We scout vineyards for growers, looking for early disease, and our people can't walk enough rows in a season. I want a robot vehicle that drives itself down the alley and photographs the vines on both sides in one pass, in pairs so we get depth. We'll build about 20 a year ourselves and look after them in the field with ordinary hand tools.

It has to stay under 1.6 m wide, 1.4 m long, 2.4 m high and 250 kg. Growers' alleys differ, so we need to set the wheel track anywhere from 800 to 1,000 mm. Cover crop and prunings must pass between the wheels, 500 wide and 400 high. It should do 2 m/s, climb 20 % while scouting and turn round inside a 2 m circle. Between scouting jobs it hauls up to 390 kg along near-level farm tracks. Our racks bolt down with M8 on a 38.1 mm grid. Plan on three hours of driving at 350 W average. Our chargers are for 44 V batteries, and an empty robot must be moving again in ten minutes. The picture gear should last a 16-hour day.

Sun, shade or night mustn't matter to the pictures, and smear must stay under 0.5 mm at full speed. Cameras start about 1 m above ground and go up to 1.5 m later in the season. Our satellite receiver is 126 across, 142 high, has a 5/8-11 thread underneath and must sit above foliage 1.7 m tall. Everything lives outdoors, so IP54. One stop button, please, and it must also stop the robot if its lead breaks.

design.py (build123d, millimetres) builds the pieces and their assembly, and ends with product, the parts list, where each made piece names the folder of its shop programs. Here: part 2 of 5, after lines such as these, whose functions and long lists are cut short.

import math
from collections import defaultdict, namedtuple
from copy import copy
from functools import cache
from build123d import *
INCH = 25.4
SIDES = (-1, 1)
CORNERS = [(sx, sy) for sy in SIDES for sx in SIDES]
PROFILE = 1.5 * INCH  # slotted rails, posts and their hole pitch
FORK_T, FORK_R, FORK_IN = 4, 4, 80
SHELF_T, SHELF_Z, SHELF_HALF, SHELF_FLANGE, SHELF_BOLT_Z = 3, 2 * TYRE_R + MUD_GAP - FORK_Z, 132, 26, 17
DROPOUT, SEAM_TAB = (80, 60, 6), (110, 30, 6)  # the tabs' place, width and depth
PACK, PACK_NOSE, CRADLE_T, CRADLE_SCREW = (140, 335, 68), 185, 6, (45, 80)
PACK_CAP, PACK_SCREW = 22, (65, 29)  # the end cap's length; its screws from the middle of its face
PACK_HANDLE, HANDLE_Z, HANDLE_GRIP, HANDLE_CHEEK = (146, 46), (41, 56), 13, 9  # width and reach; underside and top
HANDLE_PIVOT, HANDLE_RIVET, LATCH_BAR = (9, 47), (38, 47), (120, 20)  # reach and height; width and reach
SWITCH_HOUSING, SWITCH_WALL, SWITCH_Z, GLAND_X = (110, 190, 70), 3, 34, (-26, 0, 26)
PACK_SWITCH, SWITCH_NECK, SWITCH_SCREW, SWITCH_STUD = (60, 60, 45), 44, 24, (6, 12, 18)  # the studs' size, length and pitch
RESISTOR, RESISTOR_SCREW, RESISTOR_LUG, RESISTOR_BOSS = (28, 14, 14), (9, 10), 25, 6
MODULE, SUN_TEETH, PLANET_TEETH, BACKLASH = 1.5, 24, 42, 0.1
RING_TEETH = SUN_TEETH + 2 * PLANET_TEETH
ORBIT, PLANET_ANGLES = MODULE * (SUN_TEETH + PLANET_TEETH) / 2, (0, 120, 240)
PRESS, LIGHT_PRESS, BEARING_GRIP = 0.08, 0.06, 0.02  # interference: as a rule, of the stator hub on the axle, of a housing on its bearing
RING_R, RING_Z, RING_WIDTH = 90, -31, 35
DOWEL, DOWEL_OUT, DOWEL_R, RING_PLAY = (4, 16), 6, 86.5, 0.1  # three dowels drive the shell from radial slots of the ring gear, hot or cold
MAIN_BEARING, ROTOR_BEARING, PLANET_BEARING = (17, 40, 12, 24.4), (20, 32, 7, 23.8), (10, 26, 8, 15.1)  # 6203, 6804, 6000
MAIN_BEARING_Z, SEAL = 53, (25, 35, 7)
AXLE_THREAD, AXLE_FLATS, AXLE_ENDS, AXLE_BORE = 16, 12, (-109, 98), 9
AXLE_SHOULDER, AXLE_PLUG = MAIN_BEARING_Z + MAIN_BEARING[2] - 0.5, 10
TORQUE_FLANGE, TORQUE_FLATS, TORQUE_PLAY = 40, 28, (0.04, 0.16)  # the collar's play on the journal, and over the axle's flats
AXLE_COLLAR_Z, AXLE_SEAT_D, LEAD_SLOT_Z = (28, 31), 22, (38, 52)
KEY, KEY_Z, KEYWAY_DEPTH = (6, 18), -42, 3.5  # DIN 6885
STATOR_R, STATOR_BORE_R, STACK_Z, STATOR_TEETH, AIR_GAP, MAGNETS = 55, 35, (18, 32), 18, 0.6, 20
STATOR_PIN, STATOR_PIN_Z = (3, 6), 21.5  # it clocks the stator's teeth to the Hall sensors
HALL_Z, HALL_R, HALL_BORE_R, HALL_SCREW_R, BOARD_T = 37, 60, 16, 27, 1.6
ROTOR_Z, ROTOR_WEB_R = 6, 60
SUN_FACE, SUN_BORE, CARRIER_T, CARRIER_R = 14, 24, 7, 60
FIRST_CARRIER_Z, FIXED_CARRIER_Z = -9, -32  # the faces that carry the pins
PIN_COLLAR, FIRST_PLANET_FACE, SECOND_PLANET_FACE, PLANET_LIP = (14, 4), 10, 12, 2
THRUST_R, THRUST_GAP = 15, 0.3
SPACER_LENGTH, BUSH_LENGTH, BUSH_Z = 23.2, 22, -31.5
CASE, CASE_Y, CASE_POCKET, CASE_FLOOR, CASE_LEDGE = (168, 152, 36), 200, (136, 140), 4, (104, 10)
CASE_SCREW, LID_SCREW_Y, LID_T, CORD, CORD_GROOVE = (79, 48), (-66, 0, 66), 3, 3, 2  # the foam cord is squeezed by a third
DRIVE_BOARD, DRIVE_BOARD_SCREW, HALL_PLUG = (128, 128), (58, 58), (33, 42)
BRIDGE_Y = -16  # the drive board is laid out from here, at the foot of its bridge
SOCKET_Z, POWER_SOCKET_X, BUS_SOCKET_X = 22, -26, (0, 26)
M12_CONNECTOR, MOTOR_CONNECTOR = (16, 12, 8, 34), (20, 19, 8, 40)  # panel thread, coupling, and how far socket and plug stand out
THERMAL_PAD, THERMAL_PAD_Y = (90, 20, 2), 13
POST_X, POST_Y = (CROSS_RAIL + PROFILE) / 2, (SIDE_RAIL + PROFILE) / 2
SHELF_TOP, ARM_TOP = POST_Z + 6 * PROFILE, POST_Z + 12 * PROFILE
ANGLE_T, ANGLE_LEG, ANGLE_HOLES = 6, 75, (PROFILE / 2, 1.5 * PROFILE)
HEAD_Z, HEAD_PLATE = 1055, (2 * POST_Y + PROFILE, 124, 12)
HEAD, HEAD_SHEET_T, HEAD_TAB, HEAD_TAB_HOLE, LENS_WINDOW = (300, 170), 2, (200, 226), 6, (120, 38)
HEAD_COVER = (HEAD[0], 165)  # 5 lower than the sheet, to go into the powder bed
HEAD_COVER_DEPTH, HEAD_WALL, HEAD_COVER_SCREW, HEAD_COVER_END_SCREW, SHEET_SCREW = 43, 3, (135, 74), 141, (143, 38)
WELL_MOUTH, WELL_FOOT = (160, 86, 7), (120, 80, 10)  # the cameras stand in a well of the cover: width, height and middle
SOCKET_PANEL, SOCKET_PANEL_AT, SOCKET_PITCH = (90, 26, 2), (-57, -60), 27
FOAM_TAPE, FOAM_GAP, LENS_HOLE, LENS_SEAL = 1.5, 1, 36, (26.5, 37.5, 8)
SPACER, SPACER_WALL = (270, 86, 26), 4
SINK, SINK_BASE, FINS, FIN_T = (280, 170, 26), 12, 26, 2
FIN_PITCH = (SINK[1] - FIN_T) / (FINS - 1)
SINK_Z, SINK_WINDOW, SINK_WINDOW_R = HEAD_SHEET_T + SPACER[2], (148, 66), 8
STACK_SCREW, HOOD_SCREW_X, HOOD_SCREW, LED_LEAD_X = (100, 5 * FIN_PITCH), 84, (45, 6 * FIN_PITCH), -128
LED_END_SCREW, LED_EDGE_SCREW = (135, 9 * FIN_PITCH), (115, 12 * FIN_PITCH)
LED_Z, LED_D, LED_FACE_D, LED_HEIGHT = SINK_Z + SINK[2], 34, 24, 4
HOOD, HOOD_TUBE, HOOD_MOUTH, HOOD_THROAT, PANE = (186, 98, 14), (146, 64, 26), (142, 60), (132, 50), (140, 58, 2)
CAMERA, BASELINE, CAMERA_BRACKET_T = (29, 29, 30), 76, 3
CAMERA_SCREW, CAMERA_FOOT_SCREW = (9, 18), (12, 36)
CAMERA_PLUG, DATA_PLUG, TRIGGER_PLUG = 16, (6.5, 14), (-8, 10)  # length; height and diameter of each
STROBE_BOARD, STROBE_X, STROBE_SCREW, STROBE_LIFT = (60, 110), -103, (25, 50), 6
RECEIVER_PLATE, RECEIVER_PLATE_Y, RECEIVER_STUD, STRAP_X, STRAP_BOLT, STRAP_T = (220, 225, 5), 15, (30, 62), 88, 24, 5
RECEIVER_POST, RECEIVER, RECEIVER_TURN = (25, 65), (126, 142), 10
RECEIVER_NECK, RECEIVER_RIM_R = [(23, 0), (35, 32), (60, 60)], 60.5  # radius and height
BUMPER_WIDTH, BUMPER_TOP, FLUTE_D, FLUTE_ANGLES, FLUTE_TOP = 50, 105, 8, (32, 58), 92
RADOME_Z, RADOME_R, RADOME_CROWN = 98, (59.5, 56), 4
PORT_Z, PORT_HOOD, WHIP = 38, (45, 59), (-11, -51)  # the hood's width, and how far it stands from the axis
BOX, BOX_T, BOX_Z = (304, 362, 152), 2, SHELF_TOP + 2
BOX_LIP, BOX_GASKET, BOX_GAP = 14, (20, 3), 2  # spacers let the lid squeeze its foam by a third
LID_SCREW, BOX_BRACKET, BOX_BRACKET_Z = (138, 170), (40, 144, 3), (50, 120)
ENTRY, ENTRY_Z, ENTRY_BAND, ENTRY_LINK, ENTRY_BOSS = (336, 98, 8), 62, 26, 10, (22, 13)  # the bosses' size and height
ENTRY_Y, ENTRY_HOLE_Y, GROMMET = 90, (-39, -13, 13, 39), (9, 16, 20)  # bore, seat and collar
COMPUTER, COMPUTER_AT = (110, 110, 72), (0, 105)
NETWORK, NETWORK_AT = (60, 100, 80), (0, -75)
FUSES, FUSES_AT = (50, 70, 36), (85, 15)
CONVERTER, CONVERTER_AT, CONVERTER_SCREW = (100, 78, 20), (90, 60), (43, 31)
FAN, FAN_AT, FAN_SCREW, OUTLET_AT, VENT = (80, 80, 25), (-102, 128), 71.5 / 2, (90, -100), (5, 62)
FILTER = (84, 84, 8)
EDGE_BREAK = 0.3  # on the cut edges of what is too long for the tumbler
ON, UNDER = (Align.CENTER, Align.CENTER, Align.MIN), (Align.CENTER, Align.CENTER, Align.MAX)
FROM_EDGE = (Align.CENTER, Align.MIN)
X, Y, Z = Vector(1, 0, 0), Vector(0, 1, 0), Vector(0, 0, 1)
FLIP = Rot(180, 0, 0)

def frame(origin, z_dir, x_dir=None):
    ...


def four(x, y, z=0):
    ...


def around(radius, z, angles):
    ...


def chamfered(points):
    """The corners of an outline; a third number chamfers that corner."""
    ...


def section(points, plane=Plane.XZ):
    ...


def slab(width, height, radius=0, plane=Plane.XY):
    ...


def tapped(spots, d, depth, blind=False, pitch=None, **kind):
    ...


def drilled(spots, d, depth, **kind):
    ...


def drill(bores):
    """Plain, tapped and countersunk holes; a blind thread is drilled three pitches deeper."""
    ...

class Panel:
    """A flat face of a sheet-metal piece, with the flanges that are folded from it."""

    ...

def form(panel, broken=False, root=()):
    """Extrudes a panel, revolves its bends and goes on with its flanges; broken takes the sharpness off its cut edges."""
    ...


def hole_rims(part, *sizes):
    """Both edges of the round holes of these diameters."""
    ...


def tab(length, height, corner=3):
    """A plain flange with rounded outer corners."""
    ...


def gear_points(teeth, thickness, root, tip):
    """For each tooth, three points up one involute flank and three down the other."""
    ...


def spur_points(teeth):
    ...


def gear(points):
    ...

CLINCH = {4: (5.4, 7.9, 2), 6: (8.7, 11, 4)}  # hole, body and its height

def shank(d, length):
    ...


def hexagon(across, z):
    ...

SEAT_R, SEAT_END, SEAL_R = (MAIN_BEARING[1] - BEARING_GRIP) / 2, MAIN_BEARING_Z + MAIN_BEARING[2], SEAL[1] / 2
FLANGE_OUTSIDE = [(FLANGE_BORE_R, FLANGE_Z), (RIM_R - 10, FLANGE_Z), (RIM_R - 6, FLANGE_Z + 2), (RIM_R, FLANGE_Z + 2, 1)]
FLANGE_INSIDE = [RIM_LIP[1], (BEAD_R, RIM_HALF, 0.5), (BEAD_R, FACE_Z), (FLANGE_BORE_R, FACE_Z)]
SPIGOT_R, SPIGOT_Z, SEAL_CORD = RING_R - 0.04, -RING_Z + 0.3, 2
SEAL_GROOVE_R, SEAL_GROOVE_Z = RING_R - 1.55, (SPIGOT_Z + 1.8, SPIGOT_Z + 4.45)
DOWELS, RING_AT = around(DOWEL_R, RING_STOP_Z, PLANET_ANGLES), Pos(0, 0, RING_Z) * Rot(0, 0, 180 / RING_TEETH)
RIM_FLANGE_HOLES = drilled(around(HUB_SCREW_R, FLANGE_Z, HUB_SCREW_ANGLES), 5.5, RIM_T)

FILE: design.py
def make_rim_flange():
    """Comes off, once the air is out, to change the tyre; it covers the hub cover's screws"""
    with BuildPart() as flange:
        revolve(section(FLANGE_OUTSIDE + FLANGE_INSIDE), Axis.Z)
        drill(RIM_FLANGE_HOLES)
    return flange.part


def make_hub_o_ring():
    with BuildPart() as ring:
        Torus(SEAL_GROOVE_R + SEAL_CORD / 2 - 0.2, SEAL_CORD / 2)
    return ring.part


def make_lip_seal():
    bore, outside, width = SEAL
    with BuildPart() as seal:
        revolve(section([(bore / 2, width), (outside / 2, width), (outside / 2, 0, 0.5), (outside / 2 - 1.5, 0), (outside / 2 - 1.5, width - 1.5),
                         (bore / 2 + 2, width - 1.5), (bore / 2 + 2, 1.5), (bore / 2 - 0.2, 2.5), (bore / 2 + 0.6, width - 1.5)]), Axis.Z)
    return seal.part


JOURNAL_R, CORE_R, THREAD_R = MAIN_BEARING[0] / 2, ROTOR_BEARING[0] / 2, AXLE_THREAD / 2
COLLAR_R = ROTOR_BEARING[3] / 2
AXLE_GEAR_END = [(THREAD_R, AXLE_ENDS[0], 1.3), (THREAD_R, -FORK_IN), (JOURNAL_R, -FORK_IN, 0.3), (JOURNAL_R, -MAIN_BEARING_Z),
                 (CORE_R, -MAIN_BEARING_Z, 0.5), (CORE_R, AXLE_COLLAR_Z[0]), (COLLAR_R, AXLE_COLLAR_Z[0])]
AXLE_LEAD_END = [(COLLAR_R, AXLE_COLLAR_Z[1]), (AXLE_SEAT_D / 2, AXLE_COLLAR_Z[1]), (AXLE_SEAT_D / 2, MAIN_BEARING_Z, 0.5), (JOURNAL_R, MAIN_BEARING_Z),
                 (JOURNAL_R, FORK_IN, 0.3), (THREAD_R, FORK_IN), (THREAD_R, AXLE_ENDS[1], 1.3)]
AXLE_BORE_Z = LEAD_SLOT_Z[0] + AXLE_BORE / 2
LEAD_SLOT_WIDTH = 8


def make_axle():
    """Stands still; the motor lead comes out through its outer end."""
    bore = [(AXLE_BORE / 2, AXLE_ENDS[1]), (AXLE_BORE / 2, AXLE_BORE_Z), (0, AXLE_BORE_Z - 0.3 * AXLE_BORE), (0, AXLE_ENDS[0])]
    with BuildPart() as axle:
        revolve(section(AXLE_GEAR_END + AXLE_LEAD_END + bore), Axis.Z)
        with Locations(*[(0, sy * (AXLE_FLATS / 2 + 5), sz * (AXLE_SHOULDER + 25)) for sy, sz in CORNERS]):
            Box(30, 10, 50, mode=Mode.SUBTRACT)
        for side in SIDES:
            with BuildSketch(Plane(origin=(0, side * (CORE_R - KEYWAY_DEPTH), KEY_Z), z_dir=Y * side, x_dir=Z)):
                SlotOverall(KEY[1], KEY[0])
            extrude(amount=KEY[0], mode=Mode.SUBTRACT)
        with BuildSketch(Plane(origin=(0, 0, sum(LEAD_SLOT_Z) / 2), z_dir=Y, x_dir=Z)):
            SlotOverall(LEAD_SLOT_Z[1] - LEAD_SLOT_Z[0], LEAD_SLOT_WIDTH)
        extrude(amount=AXLE_SEAT_D, mode=Mode.SUBTRACT)
    return axle.part


TORQUE_FLANGE_Z = FORK_IN - DROPOUT[2] + 0.2
TORQUE_PROFILE = [(SEAL[0] / 2, SEAT_END, 0.6), (SEAL[0] / 2, TORQUE_FLANGE_Z), (TORQUE_FLANGE / 2, TORQUE_FLANGE_Z, 0.3), (TORQUE_FLANGE / 2, FORK_IN, 1)]


def torque_bore():
    with BuildSketch(Plane.XY.offset(SEAT_END)) as bore:
        Circle(JOURNAL_R + TORQUE_PLAY[0] / 2)
        Rectangle(TORQUE_FLANGE, AXLE_FLATS + TORQUE_PLAY[1], mode=Mode.INTERSECT)
    return bore.sketch


def make_torque_collar():
    """Takes 15 of the axle's flats, and gives the dropout flats 28 wide; the axle's nut clamps it against the bearing's inner ring."""
    with BuildPart() as collar:
        revolve(section([(0, SEAT_END), *TORQUE_PROFILE, (0, FORK_IN)]), Axis.Z)
        Box(2 * TORQUE_FLANGE, TORQUE_FLATS, FORK_IN, align=ON, mode=Mode.INTERSECT)
        extrude(torque_bore(), FORK_IN - SEAT_END, mode=Mode.SUBTRACT)
    return collar.part


def make_key():
    with BuildPart() as key:
        with BuildSketch():
            SlotOverall(KEY[1], KEY[0])
        extrude(amount=KEY[0])
    return key.part


STATOR_SEAT_R, STATOR_HUB_BORE_R = STATOR_BORE_R + PRESS / 2, (AXLE_SEAT_D - LIGHT_PRESS) / 2
STATOR_HUB_OUTSIDE = [(STATOR_SEAT_R, STACK_Z[0], 0.5), (STATOR_SEAT_R, STACK_Z[1]), (STATOR_BORE_R + 3, STACK_Z[1]), (STATOR_BORE_R + 3, HALL_Z, 0.5)]
STATOR_HUB_INSIDE = [(STATOR_HUB_BORE_R, HALL_Z), (STATOR_HUB_BORE_R, AXLE_COLLAR_Z[1], 0.5), (STATOR_BORE_R - 4, AXLE_COLLAR_Z[1]), (STATOR_BORE_R - 4, STACK_Z[0], 0.5)]
HALL_SCREW_ANGLES = (30, 150, 270)
STATOR_PIN_AT = frame((STATOR_BORE_R - 4, 0, STATOR_PIN_Z), X)
STATOR_HUB_HOLES = (tapped(around(HALL_SCREW_R, HALL_Z, HALL_SCREW_ANGLES), 3, HALL_Z - AXLE_COLLAR_Z[1])
                    + drilled([STATOR_PIN_AT * Pos(0, 0, 4.1)], STATOR_PIN[0], 4.5, reamed=True))


def make_stator_hub():
    with BuildPart() as hub:
        revolve(section(STATOR_HUB_OUTSIDE + STATOR_HUB_INSIDE), Axis.Z)
        drill(STATOR_HUB_HOLES)
    return hub.part


def make_stator():
    """Laminations with a coil on each tooth, and a keyway under the first."""
    low, high = STACK_Z
    with BuildPart() as stator:
        with BuildSketch(Plane.XY.offset(low)):
            Circle(STATOR_R)
            with PolarLocations(STATOR_R - 6, STATOR_TEETH, 180 / STATOR_TEETH):
                Rectangle(16, 2.5, mode=Mode.SUBTRACT)
            Circle(STATOR_BORE_R, mode=Mode.SUBTRACT)
            with Locations((STATOR_BORE_R, 0)):
                Rectangle(4.6, STATOR_PIN[0] + 0.05, mode=Mode.SUBTRACT)
        extrude(amount=high - low)
        with BuildPart(mode=Mode.PRIVATE) as coil:
            extrude(slab(12.5, high - low + 7, 4, Plane.YZ.offset(STATOR_BORE_R + 5)), 11)
        with Locations((0, 0, (low + high) / 2)), PolarLocations(0, STATOR_TEETH):
            add(coil.part)
    return stator.part


def make_magnet_ring():
    with BuildPart() as ring:
        with BuildSketch(Plane.XY.offset(STACK_Z[0] - 2)):
            Circle(ROTOR_WEB_R + 1)
            Circle(STATOR_R + AIR_GAP, mode=Mode.SUBTRACT)
            with PolarLocations(STATOR_R + 1, MAGNETS):
                Rectangle(5, 2, mode=Mode.SUBTRACT)
        extrude(amount=STACK_Z[1] - STACK_Z[0] + 4)
        back = [(ROTOR_WEB_R, ROTOR_Z + 2), (ROTOR_WEB_R + 4, ROTOR_Z + 2), (ROTOR_WEB_R + 4, STACK_Z[1] + 2), (ROTOR_WEB_R, STACK_Z[1] + 2)]
        revolve(section(back), Axis.Z)
    return ring.part


HALL_SCREWS = [FLIP * at * FLIP for at in around(HALL_SCREW_R, 0, HALL_SCREW_ANGLES)]
PHASE_ANGLES, WINDING_END_R, CORE_END_R, WIRE_HOLE = (60, 80, 100), 49, 43, 3  # where windings and motor lead are soldered in


def make_hall_board():
    """Its parts face the magnets' ends."""
    with BuildPart() as board:
        Cylinder(HALL_R, BOARD_T, align=ON)
        Hole(HALL_BORE_R)
        with Locations(*HALL_SCREWS):
            Hole(1.6)
        with Locations(*[FLIP * at * FLIP for radius in (WINDING_END_R, CORE_END_R) for at in around(radius, 0, PHASE_ANGLES)]):
            Hole(WIRE_HOLE / 2)
    return board.part


SUN_SEAT_R, ROTOR_SEAT_R = (ROTOR_BEARING[1] - BEARING_GRIP) / 2, ROTOR_WEB_R + PRESS / 2
ROTOR_HUB_OUTSIDE = [(ROTOR_WEB_R + 2, ROTOR_Z), (ROTOR_WEB_R + 2, ROTOR_Z + 2), (ROTOR_SEAT_R, ROTOR_Z + 2), (ROTOR_SEAT_R, ROTOR_Z + 6, 0.5),
                     (21, ROTOR_Z + 6), (21, AXLE_COLLAR_Z[0] + 2, 0.5)]
ROTOR_HUB_INSIDE = [(SUN_SEAT_R - 1.5, AXLE_COLLAR_Z[0] + 2), (SUN_SEAT_R - 1.5, AXLE_COLLAR_Z[0]), (SUN_SEAT_R, AXLE_COLLAR_Z[0]), (SUN_SEAT_R, ROTOR_Z, 0.5)]


def make_rotor_hub():
    with BuildPart() as hub:
        revolve(section(ROTOR_HUB_OUTSIDE + ROTOR_HUB_INSIDE), Axis.Z)
    return hub.part


SUN_SPIGOT = [(SUN_SEAT_R + PRESS / 2, 0), (SUN_SEAT_R + PRESS / 2, CARRIER_T, 0.5)]


def make_sun_gear():
    """The same in both stages: its spigot is pressed into the rotor hub or the floating carrier."""
    with BuildPart() as sun:
        extrude(gear(spur_points(SUN_TEETH)), -SUN_FACE)
        revolve(section([(0, 0), *SUN_SPIGOT, (0, CARRIER_T)]), Axis.Z)
        Hole(SUN_BORE / 2)
    return sun.part


PLANET_LIP_R = 11  # the lip lies between bearing and carrier, and keeps the planet on
THRUST_BOSS = PIN_COLLAR[1] - PLANET_LIP - THRUST_GAP
FIRST_PLANET_BORE, SECOND_PLANET_BORE = (
    [(PLANET_LIP_R, -boss), (PLANET_LIP_R, PLANET_LIP), (seat / 2, PLANET_LIP), (seat / 2, face, 0.5)]
    for seat, face, boss in ((PLANET_BEARING[1] - PRESS, FIRST_PLANET_FACE, THRUST_BOSS), (PLANET_BEARING[1] - BEARING_GRIP / 2, SECOND_PLANET_FACE, 0)))


def planet(bore):
    back, face = bore[0][1], bore[-1][1]
    with BuildPart() as wheel:
        extrude(gear(spur_points(PLANET_TEETH)), face)
        if back:
            Cylinder(THRUST_R, -back, align=UNDER)
        revolve(section([(0, back), *bore, (15, face), (15, face + 1), (0, face + 1)]), Axis.Z, mode=Mode.SUBTRACT)
    return wheel.part


def make_first_planet():
    """When heat eases its grip on the bearing, the lip keeps it in place one way and a thrust boss against the carrier the other."""
    return planet(FIRST_PLANET_BORE)


def make_second_planet():
    return planet(SECOND_PLANET_BORE)


RING_TIP_R = MODULE * (RING_TEETH / 2 - 0.9)


def ring_points():
    return gear_points(RING_TEETH, math.pi * MODULE / 2 + BACKLASH, RING_TIP_R, MODULE * (RING_TEETH / 2 + 1.25))


RING_OUTSIDE = [(RING_R - RING_PLAY / 2, 0), (RING_R - RING_PLAY / 2, RING_WIDTH, 1)]
RING_SLOTS = [RING_AT.inverse() * at for at in DOWELS]
RING_SLOT = (DOWEL[0] + RING_PLAY, DOWEL_OUT + 0.5, 0.3)  # width, depth, and how far it runs on inward


def make_ring_gear():
    """Slides in cold and is turned until it drops onto its dowels; the cover's spigot keeps it there."""
    width, depth, run_on = RING_SLOT
    with BuildPart() as ring:
        revolve(section([(0, 0), *RING_OUTSIDE, (0, RING_WIDTH)]), Axis.Z)
        extrude(gear(ring_points()), RING_WIDTH, mode=Mode.SUBTRACT)
        with BuildSketch(*RING_SLOTS):
            with Locations((width - run_on, 0)):
                SlotCenterToCenter(2 * width, width)
        extrude(amount=-depth, mode=Mode.SUBTRACT)
    return ring.part


PIN_R, PIN_HOLE = (PLANET_BEARING[0] + 0.01) / 2, PLANET_BEARING[0] - 0.03
PIN_PROFILE = [(PIN_R, -CARRIER_T, 0.5), (PIN_R, 0), (PIN_COLLAR[0] / 2, 0), (PIN_COLLAR[0] / 2, PIN_COLLAR[1]), (PIN_R, PIN_COLLAR[1]),
               (PIN_R, PIN_COLLAR[1] + PLANET_BEARING[2], 0.5)]


def make_planet_pin():
    with BuildPart() as pin:
        revolve(section([(0, -CARRIER_T), *PIN_PROFILE, (0, PIN_PROFILE[-1][1])]), Axis.Z)
    return pin.part


CARRIER_HOLES = (drilled(around(ORBIT, 0, PLANET_ANGLES), PIN_HOLE, CARRIER_T, reamed=True)
                 + drilled(around(40, 0, [a + 60 for a in PLANET_ANGLES]), 16, CARRIER_T))
FLOATING_CARRIER_BORE = [(SUN_SEAT_R, -CARRIER_T, 0.5), (SUN_SEAT_R, 0)]


def make_floating_carrier():
    with BuildPart() as carrier:
        revolve(section([(CARRIER_R, 0), (CARRIER_R, -CARRIER_T), *FLOATING_CARRIER_BORE]), Axis.Z)
        drill(CARRIER_HOLES)
    return carrier.part


FIXED_HUB_Z = -MAIN_BEARING_Z - FIXED_CARRIER_Z
FIXED_CARRIER_OUTSIDE = [(CARRIER_R, 0), (CARRIER_R, -CARRIER_T), (18, -CARRIER_T), (18, FIXED_HUB_Z + 1, 0.5), (14.5, FIXED_HUB_Z + 1), (14.5, FIXED_HUB_Z)]
FIXED_CARRIER_BORE = [(CORE_R - 0.01, FIXED_HUB_Z), (CORE_R - 0.01, 0, 0.5)]
KEYWAY_TOP = CORE_R - KEYWAY_DEPTH + KEY[0] + 0.3


def make_fixed_carrier():
    """Two keys pass the wheel's reaction into the axle."""
    with BuildPart() as carrier:
        revolve(section(FIXED_CARRIER_OUTSIDE + FIXED_CARRIER_BORE), Axis.Z)
        Box(KEY[0], 2 * KEYWAY_TOP, -FIXED_HUB_Z, align=UNDER, mode=Mode.SUBTRACT)
        drill(CARRIER_HOLES)
    return carrier.part


SPACER_PROFILE = [(11.5, 0), (11.5, SPACER_LENGTH), (CORE_R - 0.01, SPACER_LENGTH, 0.4), (CORE_R - 0.01, 0)]


def make_axle_spacer():
    with BuildPart() as spacer:
        revolve(section(SPACER_PROFILE), Axis.Z)
    return spacer.part


# ================================================================ motor controller and traction pack
POWER_SOCKET, *BUS_SOCKETS = (frame((x, -CASE[1] / 2, SOCKET_Z), -Y, X) for x in (POWER_SOCKET_X, *BUS_SOCKET_X))
MOTOR_SOCKET = frame((0, CASE[1] / 2, SOCKET_Z), Y, X)
CASE_WALL, CASE_R, POCKET_R = (CASE[1] - CASE_POCKET[1]) / 2, 6, 6
SOCKET_HOLES = tapped([POWER_SOCKET, *BUS_SOCKETS], M12_CONNECTOR[0], CASE_WALL, pitch=1.5) + tapped([MOTOR_SOCKET], MOTOR_CONNECTOR[0], CASE_WALL, pitch=1.5)
CASE_HOLES = drilled(four(*CASE_SCREW, CASE[2]), 4.5, CASE[2])
CASE_LID_SCREWS = [Pos(side * CASE_SCREW[0], y) for side in SIDES for y in LID_SCREW_Y]
CASE_LID_HOLES = tapped([at * Pos(0, 0, CASE[2]) for at in CASE_LID_SCREWS], 4, 10, blind=True)
LEDGE_HOLES = tapped(four(*DRIVE_BOARD_SCREW, CASE_LEDGE[1]), 3, 5.2, blind=True)
CORD_PATH = (CASE_POCKET[0] + CASE_WALL, CASE_POCKET[1] + CASE_WALL, POCKET_R + CASE_WALL / 2)  # length, width, corner
BRIDGE_AT, PLINTH_Z = Pos(0, BRIDGE_Y, CASE_LEDGE[1]), CASE_LEDGE[1] - THERMAL_PAD[2]
WELLS = [sorted((side * CASE_POCKET[1] / 2, BRIDGE_Y + THERMAL_PAD_Y + side * THERMAL_PAD[1] / 2)) for side in SIDES]  # from and to, along y


def make_controller_case():
    """A plinth under the bridge takes its heat; the wells on both sides leave 2.6 under the longest pins."""
    with BuildPart() as case:
        extrude(slab(*CASE[:2], CASE_R), CASE[2])
        extrude(slab(*CASE_POCKET, POCKET_R, Plane.XY.offset(CASE_LEDGE[1])), CASE[2], mode=Mode.SUBTRACT)
        extrude(slab(CASE_LEDGE[0], CASE_POCKET[1], POCKET_R, Plane.XY.offset(PLINTH_Z)), CASE[2], mode=Mode.SUBTRACT)
        for start, end in WELLS:
            extrude(slab(CASE_LEDGE[0], end - start, POCKET_R, Plane(origin=(0, (start + end) / 2, CASE_FLOOR))), CASE[2], mode=Mode.SUBTRACT)
        with BuildSketch(Plane.XY.offset(CASE[2])):
            add(offset(slab(*CORD_PATH), CORD / 2, mode=Mode.PRIVATE))
            add(offset(slab(*CORD_PATH), -CORD / 2, mode=Mode.PRIVATE), mode=Mode.SUBTRACT)
        extrude(amount=-CORD_GROOVE, mode=Mode.SUBTRACT)
        drill(CASE_HOLES + CASE_LID_HOLES + LEDGE_HOLES + SOCKET_HOLES)
    return case.part


def controller_lid_sheet():
    """Notched round the screws that hold the case on the leg."""
    with BuildSketch() as lid:
        RectangleRounded(*CASE[:2], CASE_R)
        with Locations(*CASE_LID_SCREWS):
            Circle(2.25, mode=Mode.SUBTRACT)
        with Locations(*four(CASE[0] / 2, CASE_SCREW[1])):
            SlotCenterToCenter(CASE[0] - 2 * CASE_SCREW[0], 9, mode=Mode.SUBTRACT)
    return Panel(lid.sketch, LID_T)


def make_controller_lid():
    with BuildPart() as lid:
        form(controller_lid_sheet())
    return lid.part


def make_lid_cord():
    with BuildPart() as cord:
        with BuildSketch(Plane.YZ):
            with Locations((CORD_PATH[1] / 2, 0)):
                Circle(CORD / 2)
        sweep(path=slab(*CORD_PATH).wire())
    return cord.part


def make_drive_board():
    with BuildPart() as board:
        extrude(slab(*DRIVE_BOARD, 3, Plane(origin=(0, -BRIDGE_Y, 0))), BOARD_T)
        with Locations((0, -BRIDGE_Y)), Locations(*four(*DRIVE_BOARD_SCREW)):
            Hole(1.6)
    return board.part


def make_thermal_pad():
    with BuildPart() as pad:
        Box(*THERMAL_PAD, align=ON)
    return pad.part


PACK_END = PACK[1] - PACK_NOSE
CRADLE_END, PACK_SOCKET_X, PACK_SOCKET_Z = PACK_END + 28, (-36, 36), 42


def make_pack_cradle():
    """The pack slides on from the near end and latches into the fused socket block."""
    with BuildPart() as cradle:
        with Locations((0, (CRADLE_END - SHELF_HALF) / 2, 0)):
            Box(PACK[0] - 8, CRADLE_END + SHELF_HALF, CRADLE_T, align=ON)
        extrude(slab(PACK[0] - 20, 56, 6, Plane(origin=(0, PACK_END, CRADLE_T + 27), z_dir=Y, x_dir=X)), CRADLE_END - PACK_END)
        with Locations(*[frame((x, CRADLE_END, PACK_SOCKET_Z), Y) for x in PACK_SOCKET_X]):
            Cylinder(9, 8, align=ON)
        drill(tapped(four(*CRADLE_SCREW, CRADLE_T), 5, CRADLE_T))
    return cradle.part


GLANDS = [frame((x, -SWITCH_HOUSING[1] / 2, SWITCH_Z), -Y) for x in GLAND_X]  # to the near controller, to the far one, from the pack
GLAND_LENGTH, SWITCH_AT = 25, frame((0, SWITCH_HOUSING[1] / 2 - SWITCH_WALL, SWITCH_Z), Y, X)
SWITCH_THREADS = tapped(four(SWITCH_SCREW, SWITCH_SCREW), 4, 8)

SWITCH_STUDS = [Pos(k * SWITCH_STUD[2], 0, -PACK_SWITCH[2]) * FLIP for k in (-1, 0, 1)]  # output, common, precharge
SWITCH_PLACE = {1: SWITCH_AT, -1: SWITCH_AT * Rot(0, 0, 180)}  # the left switch is turned half round, so that both outputs lie inboard
HOUSING_SCREWS = [at * FLIP for at in four(*CRADLE_SCREW)]
RESISTOR_AT = Pos(0, 0, SWITCH_HOUSING[2] - SWITCH_WALL - RESISTOR_BOSS) * FLIP
RESISTOR_SCREWS = [Pos(side * RESISTOR_SCREW[0], side * RESISTOR_SCREW[1]) for side in SIDES]


def make_switch_housing():
    """Open toward the far fork's shelf; its bosses stop it 1 short of the shelf, on foam tape."""
    (width, length, height), wall = SWITCH_HOUSING, SWITCH_WALL
    with BuildPart() as housing:
        extrude(slab(width, length, 8, Plane.XY.offset(FOAM_GAP)), height - FOAM_GAP)
        extrude(slab(width - 2 * wall, length - 2 * wall, 8 - wall), height - wall, mode=Mode.SUBTRACT)
        with Locations(*four(*CRADLE_SCREW)):
            Cylinder(6.5, height - wall, align=ON)
        with Locations(*four(width / 2 - wall - 1, CRADLE_SCREW[1], 4)):
            Box(4, 8, height - wall - 4, align=ON)
        with Locations(*[RESISTOR_AT * at for at in RESISTOR_SCREWS]):
            Cylinder(4, RESISTOR_BOSS, align=UNDER)
            Cylinder(1.15, RESISTOR_BOSS + 1, align=UNDER, mode=Mode.SUBTRACT)
        outside = SWITCH_AT * Pos(0, 0, wall)
        drill(drilled(HOUSING_SCREWS, 6, 12) + drilled(GLANDS, M12_CONNECTOR[0] + 0.4, wall) + drilled([outside], SWITCH_NECK + 0.6, wall)
              + drilled([outside * at for at in four(SWITCH_SCREW, SWITCH_SCREW)], 4.5, wall))
    return housing.part


def make_housing_tape():
    with BuildPart() as tape:
        extrude(rim(*SWITCH_HOUSING[:2], SWITCH_WALL, 8, Plane.XY.offset(FOAM_GAP)), -FOAM_TAPE)
    return tape.part


def make_pack_switch():
    """Mounted from behind; its knob faces the fork's open end, and passes a precharge position on the way to on."""
    with BuildPart() as switch:
        extrude(slab(*PACK_SWITCH[:2], 5), -PACK_SWITCH[2])
        Cylinder(SWITCH_NECK / 2, 10, align=ON)
        Box(36, 9, 26, align=ON)
        with Locations(*SWITCH_STUDS):
            Cylinder(SWITCH_STUD[0] / 2, SWITCH_STUD[1], align=ON)
        drill(SWITCH_THREADS)
    return switch.part


def make_precharge_resistor():
    with BuildPart() as resistor:
        Box(*RESISTOR, align=ON)
        with Locations(*RESISTOR_SCREWS):
            Box(10, 8, 3, align=ON)
        with Locations((0, 0, RESISTOR[2] / 2)):
            Cylinder(1.2, 2 * RESISTOR_LUG, rotation=(0, 90, 0))
        with Locations(*RESISTOR_SCREWS):
            Hole(1.6)
    return resistor.part


def make_gland():
    thread = M12_CONNECTOR[0] / 2
    with BuildPart() as gland:
        revolve(section([(0, -8), (thread, -8), (thread, 0), (7.6, 0), (7.6, 5.5), (10.6, 5.5), (10.6, 19), (7.6, GLAND_LENGTH), (0, GLAND_LENGTH)]), Axis.Z)
        extrude(hexagon(2 * thread + 3, 0), 3.5)
        Hole(4.5)
    return gland.part


PACK_FACE = frame((0, -PACK_NOSE, 0), -Y, X)  # the foot of the end cap's face, z outward
PACK_SCREWS = [PACK_FACE * Pos(0, PACK[2] / 2) * at for at in four(*PACK_SCREW)]


def pack_side(points, x=0):
    """An outline seen from the side, in reach from the pack's face and height."""
    return section([(-PACK_NOSE - reach, *rest) for reach, *rest in points], Plane.YZ.offset(x))


def make_traction_pack():
    """A ribbed case with an end cap; the hand that takes the handle squeezes the latch bar behind it."""
    (width, length, height), (span, reach), (low, high) = PACK, PACK_HANDLE, HANDLE_Z
    across = lambda out: Plane(PACK_FACE * Pos(0, height / 2, out))
    bar_width, bar_reach = LATCH_BAR
    with BuildPart() as handle:
        extrude(pack_side([(0, low - 7), (18, low - 7, 4), (27, low), (reach, low, 2.5), (reach, high, 2.5), (0, high)]), span / 2, both=True)
        with BuildSketch():
            Polygon(*chamfered([(sx * span / 2, -PACK_NOSE - out, *corner) for sx, out, *corner in ((-1, 0), (-1, reach, 5), (1, reach, 5), (1, 0))]), align=None)
            with Locations((0, -PACK_NOSE)):
                RectangleRounded(span - 2 * HANDLE_CHEEK, 2 * (reach - HANDLE_GRIP), 4, mode=Mode.SUBTRACT)
        extrude(amount=height, mode=Mode.INTERSECT)
        for (out, z), radius in ((HANDLE_PIVOT, 6), (HANDLE_RIVET, 2.5)):
            with Locations(*[frame((side * span / 2, -PACK_NOSE - out, z), X * side) for side in SIDES]):
                Cone(radius, radius - 0.8, 1.2, align=ON)
    with BuildPart() as latch:
        extrude(pack_side([(0, high - 9), (bar_reach, high - 7, 1.5), (bar_reach, high + 2, 1.5), (9, high + 4), (8, high + 7, 0.6), (0, height - 1)]), bar_width / 2, both=True)
    with BuildPart() as pack:
        extrude(slab(width, height, 5, across(0)), -length)
        chamfer(pack.faces().sort_by(Axis.Y)[0].edges(), 1)
        extrude(rim(width + 2, height + 2, 2, 6, across(-PACK_CAP)), -1.2, mode=Mode.SUBTRACT)
        with Locations(*[(side * width / 2, PACK_CAP + 8 - PACK_NOSE, height / 2 + k * 12) for side in SIDES for k in (-1, 0, 1)]):
            Box(3, length - 2 * PACK_CAP, 5, align=(*FROM_EDGE, Align.CENTER), mode=Mode.SUBTRACT)
        add([handle.part, latch.part])
        drill(tapped(PACK_SCREWS, 4, 10))
    return pack.part


# ================================================================ camera head
HEAD_BACK = -HEAD_PLATE[2]
HEAD_BOLTS = [at for s in ANGLE_HOLES for at in four(POST_Y, ARM_TOP - PROFILE - s - HEAD_Z)]  # a head bolts on either way up
CAMERA_FOOT_SCREWS = [Pos(side * CAMERA_FOOT_SCREW[0], CAMERA_FOOT_SCREW[1]) for side in SIDES]
STROBE_SCREWS = [Pos(STROBE_X, 0) * at for at in four(*STROBE_SCREW)]
COVER_END_SCREWS = [Pos(side * HEAD_COVER_END_SCREW, 0) for side in SIDES]
COVER_EDGE_SCREWS = four(*HEAD_COVER_SCREW) + [Pos(0, side * HEAD_COVER_SCREW[1]) for side in SIDES]
HEAD_COVER_SCREWS, LENSES = COVER_END_SCREWS + COVER_EDGE_SCREWS, [Pos(side * BASELINE / 2, 0) for side in SIDES]
HEAD_PLATE_HOLES = (tapped([at * Pos(0, 0, HEAD_PLATE[2]) for at in HEAD_BOLTS], 8, HEAD_PLATE[2], sink=8 + 2 * EDGE_BREAK)
                    + tapped([at * Pos(0, 0, HEAD_PLATE[2]) for at in CAMERA_FOOT_SCREWS + four(*SHEET_SCREW)], 4, HEAD_PLATE[2])
                    + tapped([at * Pos(0, 0, HEAD_PLATE[2]) for at in STROBE_SCREWS], 3, HEAD_PLATE[2])
                    + drilled([at * Pos(0, 0, HEAD_PLATE[2]) for at in COVER_END_SCREWS + four(*STACK_SCREW)], 4.5, HEAD_PLATE[2]))
LED_LEAD_D = 12


def head_plate_sheet():
    with BuildSketch() as plate:
        RectangleRounded(*HEAD_PLATE[:2], 4)
        with Locations(*LENSES):
            Circle(LENS_HOLE / 2, mode=Mode.SUBTRACT)
        with Locations((LED_LEAD_X, 0)):
            Circle(LED_LEAD_D / 2, mode=Mode.SUBTRACT)
    return Panel(plate.sketch, HEAD_PLATE[2])


def make_head_plate():
    with BuildPart() as plate:
        form(head_plate_sheet(), broken=True)
        chamfer(hole_rims(plate.part, LENS_HOLE, LED_LEAD_D), EDGE_BREAK)
        drill(HEAD_PLATE_HOLES)
    return plate.part


HEAD_SHEET_HOLES = drilled([at * Pos(0, 0, HEAD_SHEET_T) for at in HEAD_COVER_SCREWS], CLINCH[4][0], HEAD_SHEET_T)


def head_sheet_sheet():
    with BuildSketch() as sheet:
        RectangleRounded(*HEAD, 4)
        RectangleRounded(*HEAD_TAB, 12)
        RectangleRounded(*LENS_WINDOW, 8, mode=Mode.SUBTRACT)
        with GridLocations(PROFILE, HEAD_TAB[1] - 24, 5, 2):
            Circle(HEAD_TAB_HOLE / 2, mode=Mode.SUBTRACT)
        with Locations(*four(*STACK_SCREW), *four(*SHEET_SCREW)):
            Circle(2.25, mode=Mode.SUBTRACT)
        with Locations((LED_LEAD_X, 0)):
            Circle(LED_LEAD_D / 2, mode=Mode.SUBTRACT)
    return Panel(sheet.sketch, HEAD_SHEET_T)


def make_head_sheet():
    with BuildPart() as sheet:
        form(head_sheet_sheet(), broken=True)
        chamfer(hole_rims(sheet.part, HEAD_TAB_HOLE, LED_LEAD_D), EDGE_BREAK)
        drill(HEAD_SHEET_HOLES)
    return sheet.part


HEAD_COVER_SEAT = 19
PANEL_HOLES = [Pos(k * SOCKET_PITCH, 0) for k in (-1, 0, 1)]
PANEL_AT = Pos(*SOCKET_PANEL_AT, -HEAD_COVER_DEPTH - SOCKET_PANEL[2])


def rim(width, height, wall, radius, plane=Plane.XY):
    with BuildSketch(plane) as ring:
        RectangleRounded(width, height, radius)
        RectangleRounded(width - 2 * wall, height - 2 * wall, max(radius - wall, 2), mode=Mode.SUBTRACT)
    return ring.sketch


def well(wall):
    """Its sections at the head plate and at the cover's back."""
    ends = (WELL_FOOT, HEAD_BACK), (WELL_MOUTH, -HEAD_COVER_DEPTH)
    return [slab(width + 2 * wall, height + 2 * wall, 4 + wall, Plane(origin=(0, y, z))) for (width, height, y), z in ends]


def make_head_cover():
    """The blue back of the head. It shuts the strobe board in; its bosses stop it 1 short of plate and sheet, on foam tape."""
    (width, height), depth, wall = HEAD_COVER, HEAD_COVER_DEPTH, HEAD_WALL
    level = lambda z: Plane.XY.offset(z)
    with BuildPart() as room:
        extrude(slab(width - 2 * wall, height - 2 * wall, 2), 15 - depth)
        loft([slab(width - 2 * wall, height - 2 * wall, 2, level(15 - depth)), slab(width - 27, height - 11, 2, level(wall - depth))])
        loft(well(wall), mode=Mode.SUBTRACT)
        with Locations(*HEAD_COVER_SCREWS):
            Cylinder(7, depth, align=UNDER, mode=Mode.SUBTRACT)
    with BuildPart() as cover:
        extrude(slab(width, height, 4), 14 - depth)
        loft([slab(width, height, 4, level(14 - depth)), slab(width - 24, height - 5, 4, level(-depth))])
        add(room.part, mode=Mode.SUBTRACT)
        loft(well(0), mode=Mode.SUBTRACT)
        extrude(rim(width, height, wall, 4), -FOAM_GAP, mode=Mode.SUBTRACT)
        Box(width + 2, HEAD_PLATE[1] + 2 * FOAM_GAP, HEAD_PLATE[2] + FOAM_GAP, align=UNDER, mode=Mode.SUBTRACT)
        with Locations(*[at * Pos(0, 0, HEAD_BACK) for at in COVER_END_SCREWS]):
            Cylinder(5.5, FOAM_GAP, align=UNDER)
        with Locations(*HEAD_COVER_SCREWS):
            Cylinder(2.25, depth, align=UNDER, mode=Mode.SUBTRACT)
            with Locations((0, 0, -HEAD_COVER_SEAT)):
                Cylinder(4.25, depth, align=UNDER, mode=Mode.SUBTRACT)
        drill(drilled([PANEL_AT * at * FLIP for at in PANEL_HOLES], M12_CONNECTOR[0] + 0.4, SOCKET_PANEL[2] + wall))
    return cover.part


def make_cover_tape():
    """It follows the cover's rim, over the head plate's edges."""
    with BuildPart() as tape:
        extrude(rim(*HEAD_COVER, HEAD_WALL, 4), HEAD_BACK - FOAM_TAPE)
        with Locations(*[(0, side * (HEAD[1] + HEAD_PLATE[1] + 2 * FOAM_TAPE) / 2, -FOAM_TAPE) for side in SIDES]):
            Box(HEAD[0], HEAD[1], HEAD_COVER_DEPTH, align=UNDER, mode=Mode.SUBTRACT)
        Box(*HEAD_PLATE, align=UNDER, mode=Mode.SUBTRACT)
    return tape.part


def make_well_tape():
    width, height, y = WELL_FOOT
    with BuildPart() as tape:
        extrude(rim(width + 4 * HEAD_WALL, height + 4 * HEAD_WALL, 2 * HEAD_WALL, 4 + 2 * HEAD_WALL, Plane(origin=(0, y, HEAD_BACK))), -FOAM_TAPE)
    return tape.part


def make_hood_tape():
    """Between the spacer and the lens hood's pane."""
    with BuildPart() as tape:
        extrude(rim(*HOOD_TUBE[:2], (HOOD_TUBE[0] - HOOD_THROAT[0]) / 2, SINK_WINDOW_R), 2.5)
    return tape.part


def socket_panel_sheet():
    with BuildSketch() as panel:
        RectangleRounded(*SOCKET_PANEL[:2], 3)
        with Locations(*PANEL_HOLES):
            Circle(M12_CONNECTOR[0] / 2 + 0.1, mode=Mode.SUBTRACT)
    return Panel(panel.sketch, SOCKET_PANEL[2])


def make_socket_panel():
    with BuildPart() as panel:
        form(socket_panel_sheet())
    return panel.part


def make_head_spacer():
    """Hollow toward the sheet, with walls round the lenses and the lamp lead, and a boss at each screw."""
    with BuildPart() as spacer:
        with BuildSketch():
            RectangleRounded(*SPACER[:2], 6)
            RectangleRounded(*HOOD_THROAT, 4, mode=Mode.SUBTRACT)
            with Locations(*four(*STACK_SCREW)):
                Circle(2.35, mode=Mode.SUBTRACT)
            with Locations((LED_LEAD_X + 3, 0)):
                SlotOverall(16, 10, mode=Mode.SUBTRACT)
        extrude(amount=SPACER[2])
        with BuildSketch():
            RectangleRounded(SPACER[0] - 2 * SPACER_WALL, SPACER[1] - 2 * SPACER_WALL, 2)
            RectangleRounded(HOOD_THROAT[0] + 2 * SPACER_WALL, HOOD_THROAT[1] + 2 * SPACER_WALL, 4 + SPACER_WALL, mode=Mode.SUBTRACT)
            with Locations(*four(*STACK_SCREW)):
                Circle(7, mode=Mode.SUBTRACT)
            with Locations((LED_LEAD_X + 3, 0)):
                SlotOverall(16 + 2 * SPACER_WALL, 10 + 2 * SPACER_WALL, mode=Mode.SUBTRACT)
        extrude(amount=SPACER[2] - SPACER_WALL, mode=Mode.SUBTRACT)
    return spacer.part


def sink_section():
    with BuildSketch() as sketch:
        with Locations((0, SINK[2] - SINK_BASE)):
            Rectangle(SINK[1], SINK_BASE, align=FROM_EDGE)
        with GridLocations(FIN_PITCH, 0, FINS, 1):
            Rectangle(FIN_T, SINK[2], align=FROM_EDGE)
    return sketch.sketch


HOOD_SCREWS = [Pos(side * HOOD_SCREW_X, 0) for side in SIDES] + four(*HOOD_SCREW)
LED_SCREWS = four(*LED_END_SCREW) + four(*LED_EDGE_SCREW) + [Pos(0, side * LED_EDGE_SCREW[1]) for side in SIDES]
SINK_HOLES = (tapped(four(*STACK_SCREW, SINK[2]), 4, SINK_BASE) + drilled([Pos(LED_LEAD_X, 0, SINK[2])], LED_LEAD_D, SINK[2])
              + tapped([at * Pos(0, 0, SINK[2]) for at in LED_SCREWS + HOOD_SCREWS], 3, SINK_BASE))


def make_heat_sink():
    with BuildPart() as sink:
        extrude(Plane.YZ * sink_section(), SINK[0] / 2, both=True)
        extrude(slab(*SINK_WINDOW, SINK_WINDOW_R), SINK[2], mode=Mode.SUBTRACT)
        drill(SINK_HOLES)
    return sink.part


def make_led_board():
    with BuildPart() as board:
        with BuildSketch():
            RectangleRounded(*SINK[:2], 3)
            RectangleRounded(*SINK_WINDOW, SINK_WINDOW_R, mode=Mode.SUBTRACT)
            with Locations(*LED_SCREWS, *HOOD_SCREWS):
                Circle(1.6, mode=Mode.SUBTRACT)
        extrude(amount=BOARD_T)
    return board.part


def make_led():
    """A chip-on-board array in its holder, reflowed onto the bare board."""
    with BuildPart() as led:
        revolve(section([(0, 0), (LED_D / 2, 0), (LED_D / 2, LED_HEIGHT, 0.5), (LED_D / 2 - 2, LED_HEIGHT), (LED_FACE_D / 2, 1.5), (0, 1.5)]), Axis.Z)
    return led.part


def make_lens_hood():
    """z = 0 lies on the LED board; the tube reaches back through the heat sink."""
    level = lambda z: Plane.XY.offset(z)
    with BuildPart() as hood:
        extrude(slab(*HOOD[:2], 18), HOOD[2])
        chamfer(hood.edges().group_by(Axis.Z)[-1], 3)
        extrude(slab(*HOOD_TUBE[:2], SINK_WINDOW_R), -HOOD_TUBE[2])
        loft([slab(*HOOD_THROAT, 4, level(-HOOD_TUBE[2])), slab(*HOOD_MOUTH, 7, level(HOOD[2]))], mode=Mode.SUBTRACT)
        extrude(slab(PANE[0] + 0.6, PANE[1] + 0.6, 5.3, level(-HOOD_TUBE[2])), PANE[2], mode=Mode.SUBTRACT)
        with Locations(*[at * Pos(0, 0, HOOD[2]) for at in HOOD_SCREWS]):
            CounterBoreHole(1.8, 3.3, 6)
    return hood.part


def head_window_sheet():
    return Panel(slab(*PANE[:2], 5), PANE[2])


def make_head_window():
    with BuildPart() as pane:
        form(head_window_sheet())
    return pane.part


CAMERA_BACK = Pos(0, 0, HEAD_BACK) * Rot(0, 180, 0)  # the head plate's inner face
CAMERA_SCREWS = [frame((sx * BASELINE / 2 + s * CAMERA_SCREW[0], CAMERA[1] / 2 + CAMERA_BRACKET_T, CAMERA_SCREW[1]), Y) for sx, s in CORNERS]
CAMERA_BRACKET_HOLES = drilled(CAMERA_SCREWS, 3.4, CAMERA_BRACKET_T)


def camera_bracket_sheet():
    edge, width = CAMERA[1] / 2 + 2 * CAMERA_BRACKET_T, BASELINE + CAMERA[0] + 3
    with BuildSketch() as foot:
        with Locations((0, edge)):
            add(tab(width, 26))
        with Locations(*CAMERA_FOOT_SCREWS):
            Circle(2.25, mode=Mode.SUBTRACT)
    bracket = Panel(foot.sketch, CAMERA_BRACKET_T, CAMERA_BRACKET_T)
    bracket.fold((width / 2, edge), (-width / 2, edge), 90, tab(width, 21))
    return bracket


def make_camera_bracket():
    with BuildPart() as bracket:
        form(camera_bracket_sheet())
        drill(CAMERA_BRACKET_HOLES)
    return bracket.part


CAMERA_THREADS = tapped([frame((s * CAMERA_SCREW[0], CAMERA[1] / 2, CAMERA_SCREW[1]), Y) for s in SIDES], 3, 4.5)


def make_camera():
    """Its C-mount faces -z; the sealed plugs for data and trigger stand on its back."""
    with BuildPart() as camera:
        extrude(slab(*CAMERA[:2], 2), CAMERA[2])
        for y, d in (DATA_PLUG, TRIGGER_PLUG):
            with Locations((0, y, CAMERA[2])):
                Cylinder(d / 2, CAMERA_PLUG, align=ON)
        Cylinder(INCH / 2, 5, align=ON, mode=Mode.SUBTRACT)
        drill(CAMERA_THREADS)
    return camera.part


def make_lens():
    with BuildPart() as lens:
        revolve(section([(0, -4), (INCH / 2, -4), (INCH / 2, 0), (14, 0), (14, 10), (15, 10), (15, 17), (14, 17), (14, 24), (15, 24), (15, 37), (13, 37), (11, 34), (0, 35)]), Axis.Z)
    return lens.part


def make_strobe_board():
    """The LED lead comes up through the notch to its plug."""
    with BuildPart() as board:
        with BuildSketch():
            RectangleRounded(*STROBE_BOARD, 3)
            with Locations((STROBE_X - LED_LEAD_X + 5, 0)):
                SlotCenterToCenter(10, 6, mode=Mode.SUBTRACT)
        extrude(amount=BOARD_T)
        with Locations(*four(*STROBE_SCREW)):
            Hole(1.6)
    return board.part


# ================================================================ receiver
STRAP_BOLTS = [Pos(0, side * STRAP_BOLT) for side in SIDES]
RECEIVER_STUDS = [Pos(side * RECEIVER_STUD[0], RECEIVER_STUD[1]) for side in SIDES]
SURVEY_THREAD = (5 / 8 * INCH, INCH / 11, 15)  # 5/8-11 UNC: diameter, pitch, length


def receiver_plate_sheet():
    with BuildSketch() as plate:
        with Locations((0, RECEIVER_PLATE_Y)):
            RectangleRounded(*RECEIVER_PLATE[:2], 6, align=FROM_EDGE)
        with Locations(*RECEIVER_STUDS):
            Circle(6.5, mode=Mode.SUBTRACT)
        with Locations((-STRAP_X, POST_Y), (STRAP_X, POST_Y)), Locations(*STRAP_BOLTS):
            Circle(3.3, mode=Mode.SUBTRACT)
    return Panel(plate.sketch, RECEIVER_PLATE[2])


def make_receiver_plate():
    with BuildPart() as plate:
        form(receiver_plate_sheet())
    return plate.part


def strap_sheet():
    with BuildSketch() as strap:
        SlotCenterToCenter(2 * STRAP_BOLT, 18, rotation=90)
        with Locations(*STRAP_BOLTS):
            Circle(3.3, mode=Mode.SUBTRACT)
    return Panel(strap.sketch, STRAP_T)


def make_strap():
    with BuildPart() as strap:
        form(strap_sheet())
    return strap.part


def make_receiver_post():
    """A survey pole adapter: 5/8-11 above, M12 below."""
    (d, length), (thread, _, stud) = RECEIVER_POST, SURVEY_THREAD
    with BuildPart() as post:
        revolve(section([(0, length + stud), (thread / 2, length + stud, 1.5), (thread / 2, length), (d / 2, length, 1), (d / 2, 0), *shank(12, 55)]), Axis.Z)
    return post.part


RECEIVER_PORTS = [(x, WHIP[1], PORT_Z) for x in (2, 12)]


@cache
def receiver_bumper():
    """One of four round the rim; it blends into the neck, and its shoulders slope."""
    outer, half, (_, foot) = RECEIVER[0] / 2, BUMPER_WIDTH / 2, RECEIVER_NECK[-1]
    with BuildPart() as bumper:
        revolve(section([(50, foot), (RECEIVER_RIM_R - 3, foot), (outer, foot + 6), (outer, RADOME_Z - 6), (outer - 1.5, BUMPER_TOP), (50, BUMPER_TOP)]), Axis.Z)
        extrude(section([(-half, foot), (half, foot), (half, RADOME_Z), (half - 6, BUMPER_TOP), (6 - half, BUMPER_TOP), (-half, RADOME_Z)], Plane.YZ), outer, mode=Mode.INTERSECT)
        extrude(section([(50, -half - 12), (outer + 1, 11 - half), (outer + 1, half - 11), (50, half + 12)], Plane.XY), BUMPER_TOP, mode=Mode.INTERSECT)
    return bumper.part


def make_receiver():
    """A round body on a flared neck, fluted between its bumpers; the ports point down from under a hood."""
    width, stand = PORT_HOOD
    with BuildPart() as body:
        with BuildSketch(Plane.XZ) as outline:
            Polygon((0, 0), *RECEIVER_NECK, (RECEIVER_RIM_R, RADOME_Z), (0, RADOME_Z), align=None)
            for (_, z), radius in zip(RECEIVER_NECK, (3, 30, 10)):
                fillet(outline.vertices().filter_by_position(Axis.Y, z - 0.1, z + 0.1).sort_by(Axis.X)[-1], radius)
        revolve(axis=Axis.Z)
        with PolarLocations(0, 4):
            add(receiver_bumper())
        with BuildPart(mode=Mode.PRIVATE) as flute:
            Cylinder(FLUTE_D / 2, FLUTE_TOP - PORT_Z, align=UNDER)
            fillet(flute.edges().sort_by(Axis.Z)[-1], FLUTE_D / 2 - 0.5)
        with Locations(*around(RECEIVER_RIM_R, FLUTE_TOP, [90 * k + angle for k in range(4) for angle in FLUTE_ANGLES])):
            add(flute.part, mode=Mode.SUBTRACT)
        loft([slab(width - 3, 2 * stand - 4, 6, Plane.XY.offset(PORT_Z)), slab(width, 2 * stand, 8, Plane.XY.offset(RECEIVER_NECK[-1][1] + 6))])
        with Locations((*WHIP, PORT_Z)):
            Cylinder(5.5, 50, align=UNDER)
            Cylinder(3, 180, align=UNDER)
        with Locations(*RECEIVER_PORTS):
            Cylinder(3.5, 14, align=UNDER)
        Cylinder(SURVEY_THREAD[0] / 2, SURVEY_THREAD[2] + 2, align=ON, mode=Mode.SUBTRACT)
    return body.part


def make_radome():
    """A drafted cap with a shallow crown, and a slight flat over each bumper."""
    (foot, top), height = RADOME_R, RECEIVER[1]
    eave = height - RADOME_CROWN
    with BuildPart() as dome:
        with BuildSketch(Plane.XZ) as outline:
            with BuildLine():
                Polyline((0, height), (0, RADOME_Z), (foot, RADOME_Z), (top, eave))
                TangentArc((0, height), (top, eave), tangent=(1, 0))
            make_face()
            fillet(outline.vertices().sort_by(Axis.X)[-2], 3)
        revolve(axis=Axis.Z)
        with PolarLocations(0, 4):
            add(receiver_bumper(), mode=Mode.SUBTRACT)
            with Locations(Pos(foot - 1.5, 0, BUMPER_TOP - 2) * Rot(0, -5, 0)):
                Box(10, BUMPER_WIDTH, height, align=(Align.MIN, Align.CENTER, Align.MIN), mode=Mode.SUBTRACT)
    return dome.part


# ================================================================ computer box
BOX_IN = BOX[0] / 2 - BOX_T
UNIT_SCREWS = lambda size: [Pos(side * (size[0] / 2 - 10), side * (size[1] / 2 - 10)) for side in SIDES]
BOX_UNITS = [("Computer", COMPUTER, COMPUTER_AT), ("Network switch", NETWORK, NETWORK_AT), ("Fuse block", FUSES, FUSES_AT)]
STEP_UP_PLACE, CONVERTER_PLACE = (frame((side * CONVERTER_AT[0], BOX_T - BOX[1] / 2, CONVERTER_AT[1]), Y, X) for side in SIDES)
CONVERTER_SCREWS = [Pos(side * CONVERTER_SCREW[0], -side * CONVERTER_SCREW[1]) for side in SIDES]
CONVERTER_BOLTS = [unit * at * Pos(0, 0, -BOX_T) * FLIP for unit in (STEP_UP_PLACE, CONVERTER_PLACE) for at in CONVERTER_SCREWS]
FAN_SCREWS = [at * FLIP for at in four(FAN_SCREW, FAN_SCREW)]
BOX_WALL, BOX_LID_Z = BOX[2] - BOX_T - BOX_GAP, BOX[2] - BOX_T
LID_NUTS = four(*LID_SCREW, BOX_WALL)
HANGER_SCREWS = [frame((0, side * BOX[1] / 2, z), Y * side) for side in SIDES for z in BOX_BRACKET_Z]
BOX_NUTS = HANGER_SCREWS + [Pos(*OUTLET_AT) * at for at in FAN_SCREWS]
BOX_TRAY_HOLES = drilled(BOX_NUTS + LID_NUTS, CLINCH[4][0], BOX_T) + drilled(CONVERTER_BOLTS, 4.5, BOX_T)
ENTRY_ROW = (ENTRY[1] - ENTRY_BAND) / 2
ENTRY_SCREWS = four((ENTRY[0] - ENTRY_BOSS[0]) / 2, ENTRY_ROW)
ENTRY_HOLES = [Pos(row * ENTRY_Y + y, row * ENTRY_ROW) for row in SIDES for y in ENTRY_HOLE_Y]
BOX_SIDE_HOLES = drilled([Pos(0, ENTRY_Z, BOX_T) * at for at in ENTRY_SCREWS], CLINCH[4][0], BOX_T)


def box_tray_sheet():
    """Floor and end walls; a lip on each wall takes the lid's screws."""
    half, high = BOX[1] / 2 - 2 * BOX_T, BOX_WALL - 4 * BOX_T
    with BuildSketch() as floor:
        Rectangle(2 * BOX_IN, 2 * half)
        with Locations(*[Pos(*at) * screw for _, size, at in BOX_UNITS for screw in UNIT_SCREWS(size)]):
            Circle(2.25, mode=Mode.SUBTRACT)
        with Locations(FAN_AT), Locations(*four(FAN_SCREW, FAN_SCREW)):
            Circle(2.25, mode=Mode.SUBTRACT)
        with Locations(FAN_AT, OUTLET_AT), GridLocations(8, 0, 8, 1):  # air goes in and out through filters under the floor, out of the rain
            SlotOverall(*VENT[::-1], rotation=90, mode=Mode.SUBTRACT)
    tray = Panel(floor.sketch, BOX_T, BOX_T)
    for side in SIDES:
        wall = tray.fold((-side * BOX_IN, side * half), (side * BOX_IN, side * half), 90, Pos(0, high / 2) * slab(2 * BOX_IN, high))
        wall.fold((-BOX_IN, high), (BOX_IN, high), 90, Pos(0, BOX_LIP / 2) * slab(2 * BOX_IN, BOX_LIP))
    return tray


def make_box_tray():
    with BuildPart() as tray:
        form(box_tray_sheet())
        drill(BOX_TRAY_HOLES)
    return tray.part


def box_side_sheet():
    """Welded on the tray's edge; the cables come in through it, so the lid lifts off alone."""
    with BuildSketch() as side:
        RectangleRounded(BOX[1], BOX_WALL, 2 * BOX_T, align=FROM_EDGE)
        with Locations((0, ENTRY_Z)), Locations(*ENTRY_HOLES):
            Circle(GROMMET[1] / 2, mode=Mode.SUBTRACT)
    return Panel(side.sketch, BOX_T)


def make_box_side():
    with BuildPart() as side:
        form(box_side_sheet())
        drill(BOX_SIDE_HOLES)
    return side.part


def box_lid_sheet():
    """Flat, and flush with the walls."""
    with BuildSketch() as lid:
        RectangleRounded(*BOX[:2], 3)
        with Locations(*four(*LID_SCREW)):
            Circle(2.25, mode=Mode.SUBTRACT)
    return Panel(lid.sketch, BOX_T)


def make_box_lid():
    with BuildPart() as lid:
        form(box_lid_sheet(), broken=True)
    return lid.part


def make_box_gasket():
    """Punched 4 % under the spacers' size, so that it holds them."""
    width, thick = BOX_GASKET
    with BuildPart() as gasket:
        extrude(rim(*BOX[:2], width, 3), -thick)
        with Locations(*four(*LID_SCREW)):
            Hole(3.85)
    return gasket.part


def make_filter():
    with BuildPart() as guard:
        extrude(slab(*FILTER[:2], 4), FILTER[2])
        with GridLocations(8, 0, 8, 1):
            Box(*VENT, FILTER[2], align=ON, mode=Mode.SUBTRACT)
        drill(drilled(four(FAN_SCREW, FAN_SCREW, FILTER[2]), 4.5, FILTER[2]))
    return guard.part


def box_bracket_sheet():
    """Its foot lies on a shelf rail, the middle of the slot at the origin."""
    width, height, thick = BOX_BRACKET
    edge = POST_Y - BOX[1] / 2 - 2 * thick
    with BuildSketch() as foot:
        with Locations(Pos(0, edge) * Rot(0, 0, 180)):
            add(tab(width, edge + 14))
        Circle(4.5, mode=Mode.SUBTRACT)
    with BuildSketch() as upright:
        add(tab(width, height - 2 * thick))
        with Locations(*[(0, z + BOX_Z - SHELF_TOP - 2 * thick) for z in BOX_BRACKET_Z]):
            Circle(2.4, mode=Mode.SUBTRACT)
    bracket = Panel(foot.sketch, thick, thick)
    bracket.fold((-width / 2, edge), (width / 2, edge), 90, upright.sketch)
    return bracket


def make_box_bracket():
    with BuildPart() as bracket:
        form(box_bracket_sheet())
    return bracket.part


def make_cable_entry():
    """Two bands along the box's side, linked at their ends; their holes are wide enough for a plug, and seat the grommets."""
    (length, height, thick), (boss, boss_height) = ENTRY, ENTRY_BOSS
    with BuildPart() as entry:
        with BuildSketch():
            RectangleRounded(length, height, 5)
            RectangleRounded(length - 2 * ENTRY_LINK, height - 2 * ENTRY_BAND, 3, mode=Mode.SUBTRACT)
        extrude(amount=thick)
        chamfer(entry.faces().sort_by(Axis.Z)[-1].edges(), 1.5)
        with Locations(*ENTRY_SCREWS):
            Cone(boss / 2 - 0.5, boss / 2 - 2, boss_height, align=ON)
            with Locations((0, 0, boss_height)):
                CounterBoreHole(2.25, 4.25, boss_height - thick)
        with Locations(*ENTRY_HOLES):
            Hole(GROMMET[1] / 2)
    return entry.part


def make_cable_grommet():
    bore, seat, collar = (d / 2 for d in GROMMET)
    end = -ENTRY[2] - BOX_T
    with BuildPart() as grommet:
        revolve(section([(bore, 1.5), (collar, 1.5, 1), (collar, 0), (seat, 0), (seat, end - 1.5, 1), (bore, end - 1.5)]), Axis.Z)
    return grommet.part


def unit_threads(size):
    return tapped([at * FLIP for at in UNIT_SCREWS(size)], 4, 8)


def make_computer():
    with BuildPart() as computer:
        extrude(slab(*COMPUTER[:2], 8), COMPUTER[2])
        with Locations((0, 0, COMPUTER[2])), GridLocations(9, 0, 10, 1):
            Box(5, COMPUTER[1], 22, align=UNDER, mode=Mode.SUBTRACT)
        drill(unit_threads(COMPUTER))
    return computer.part
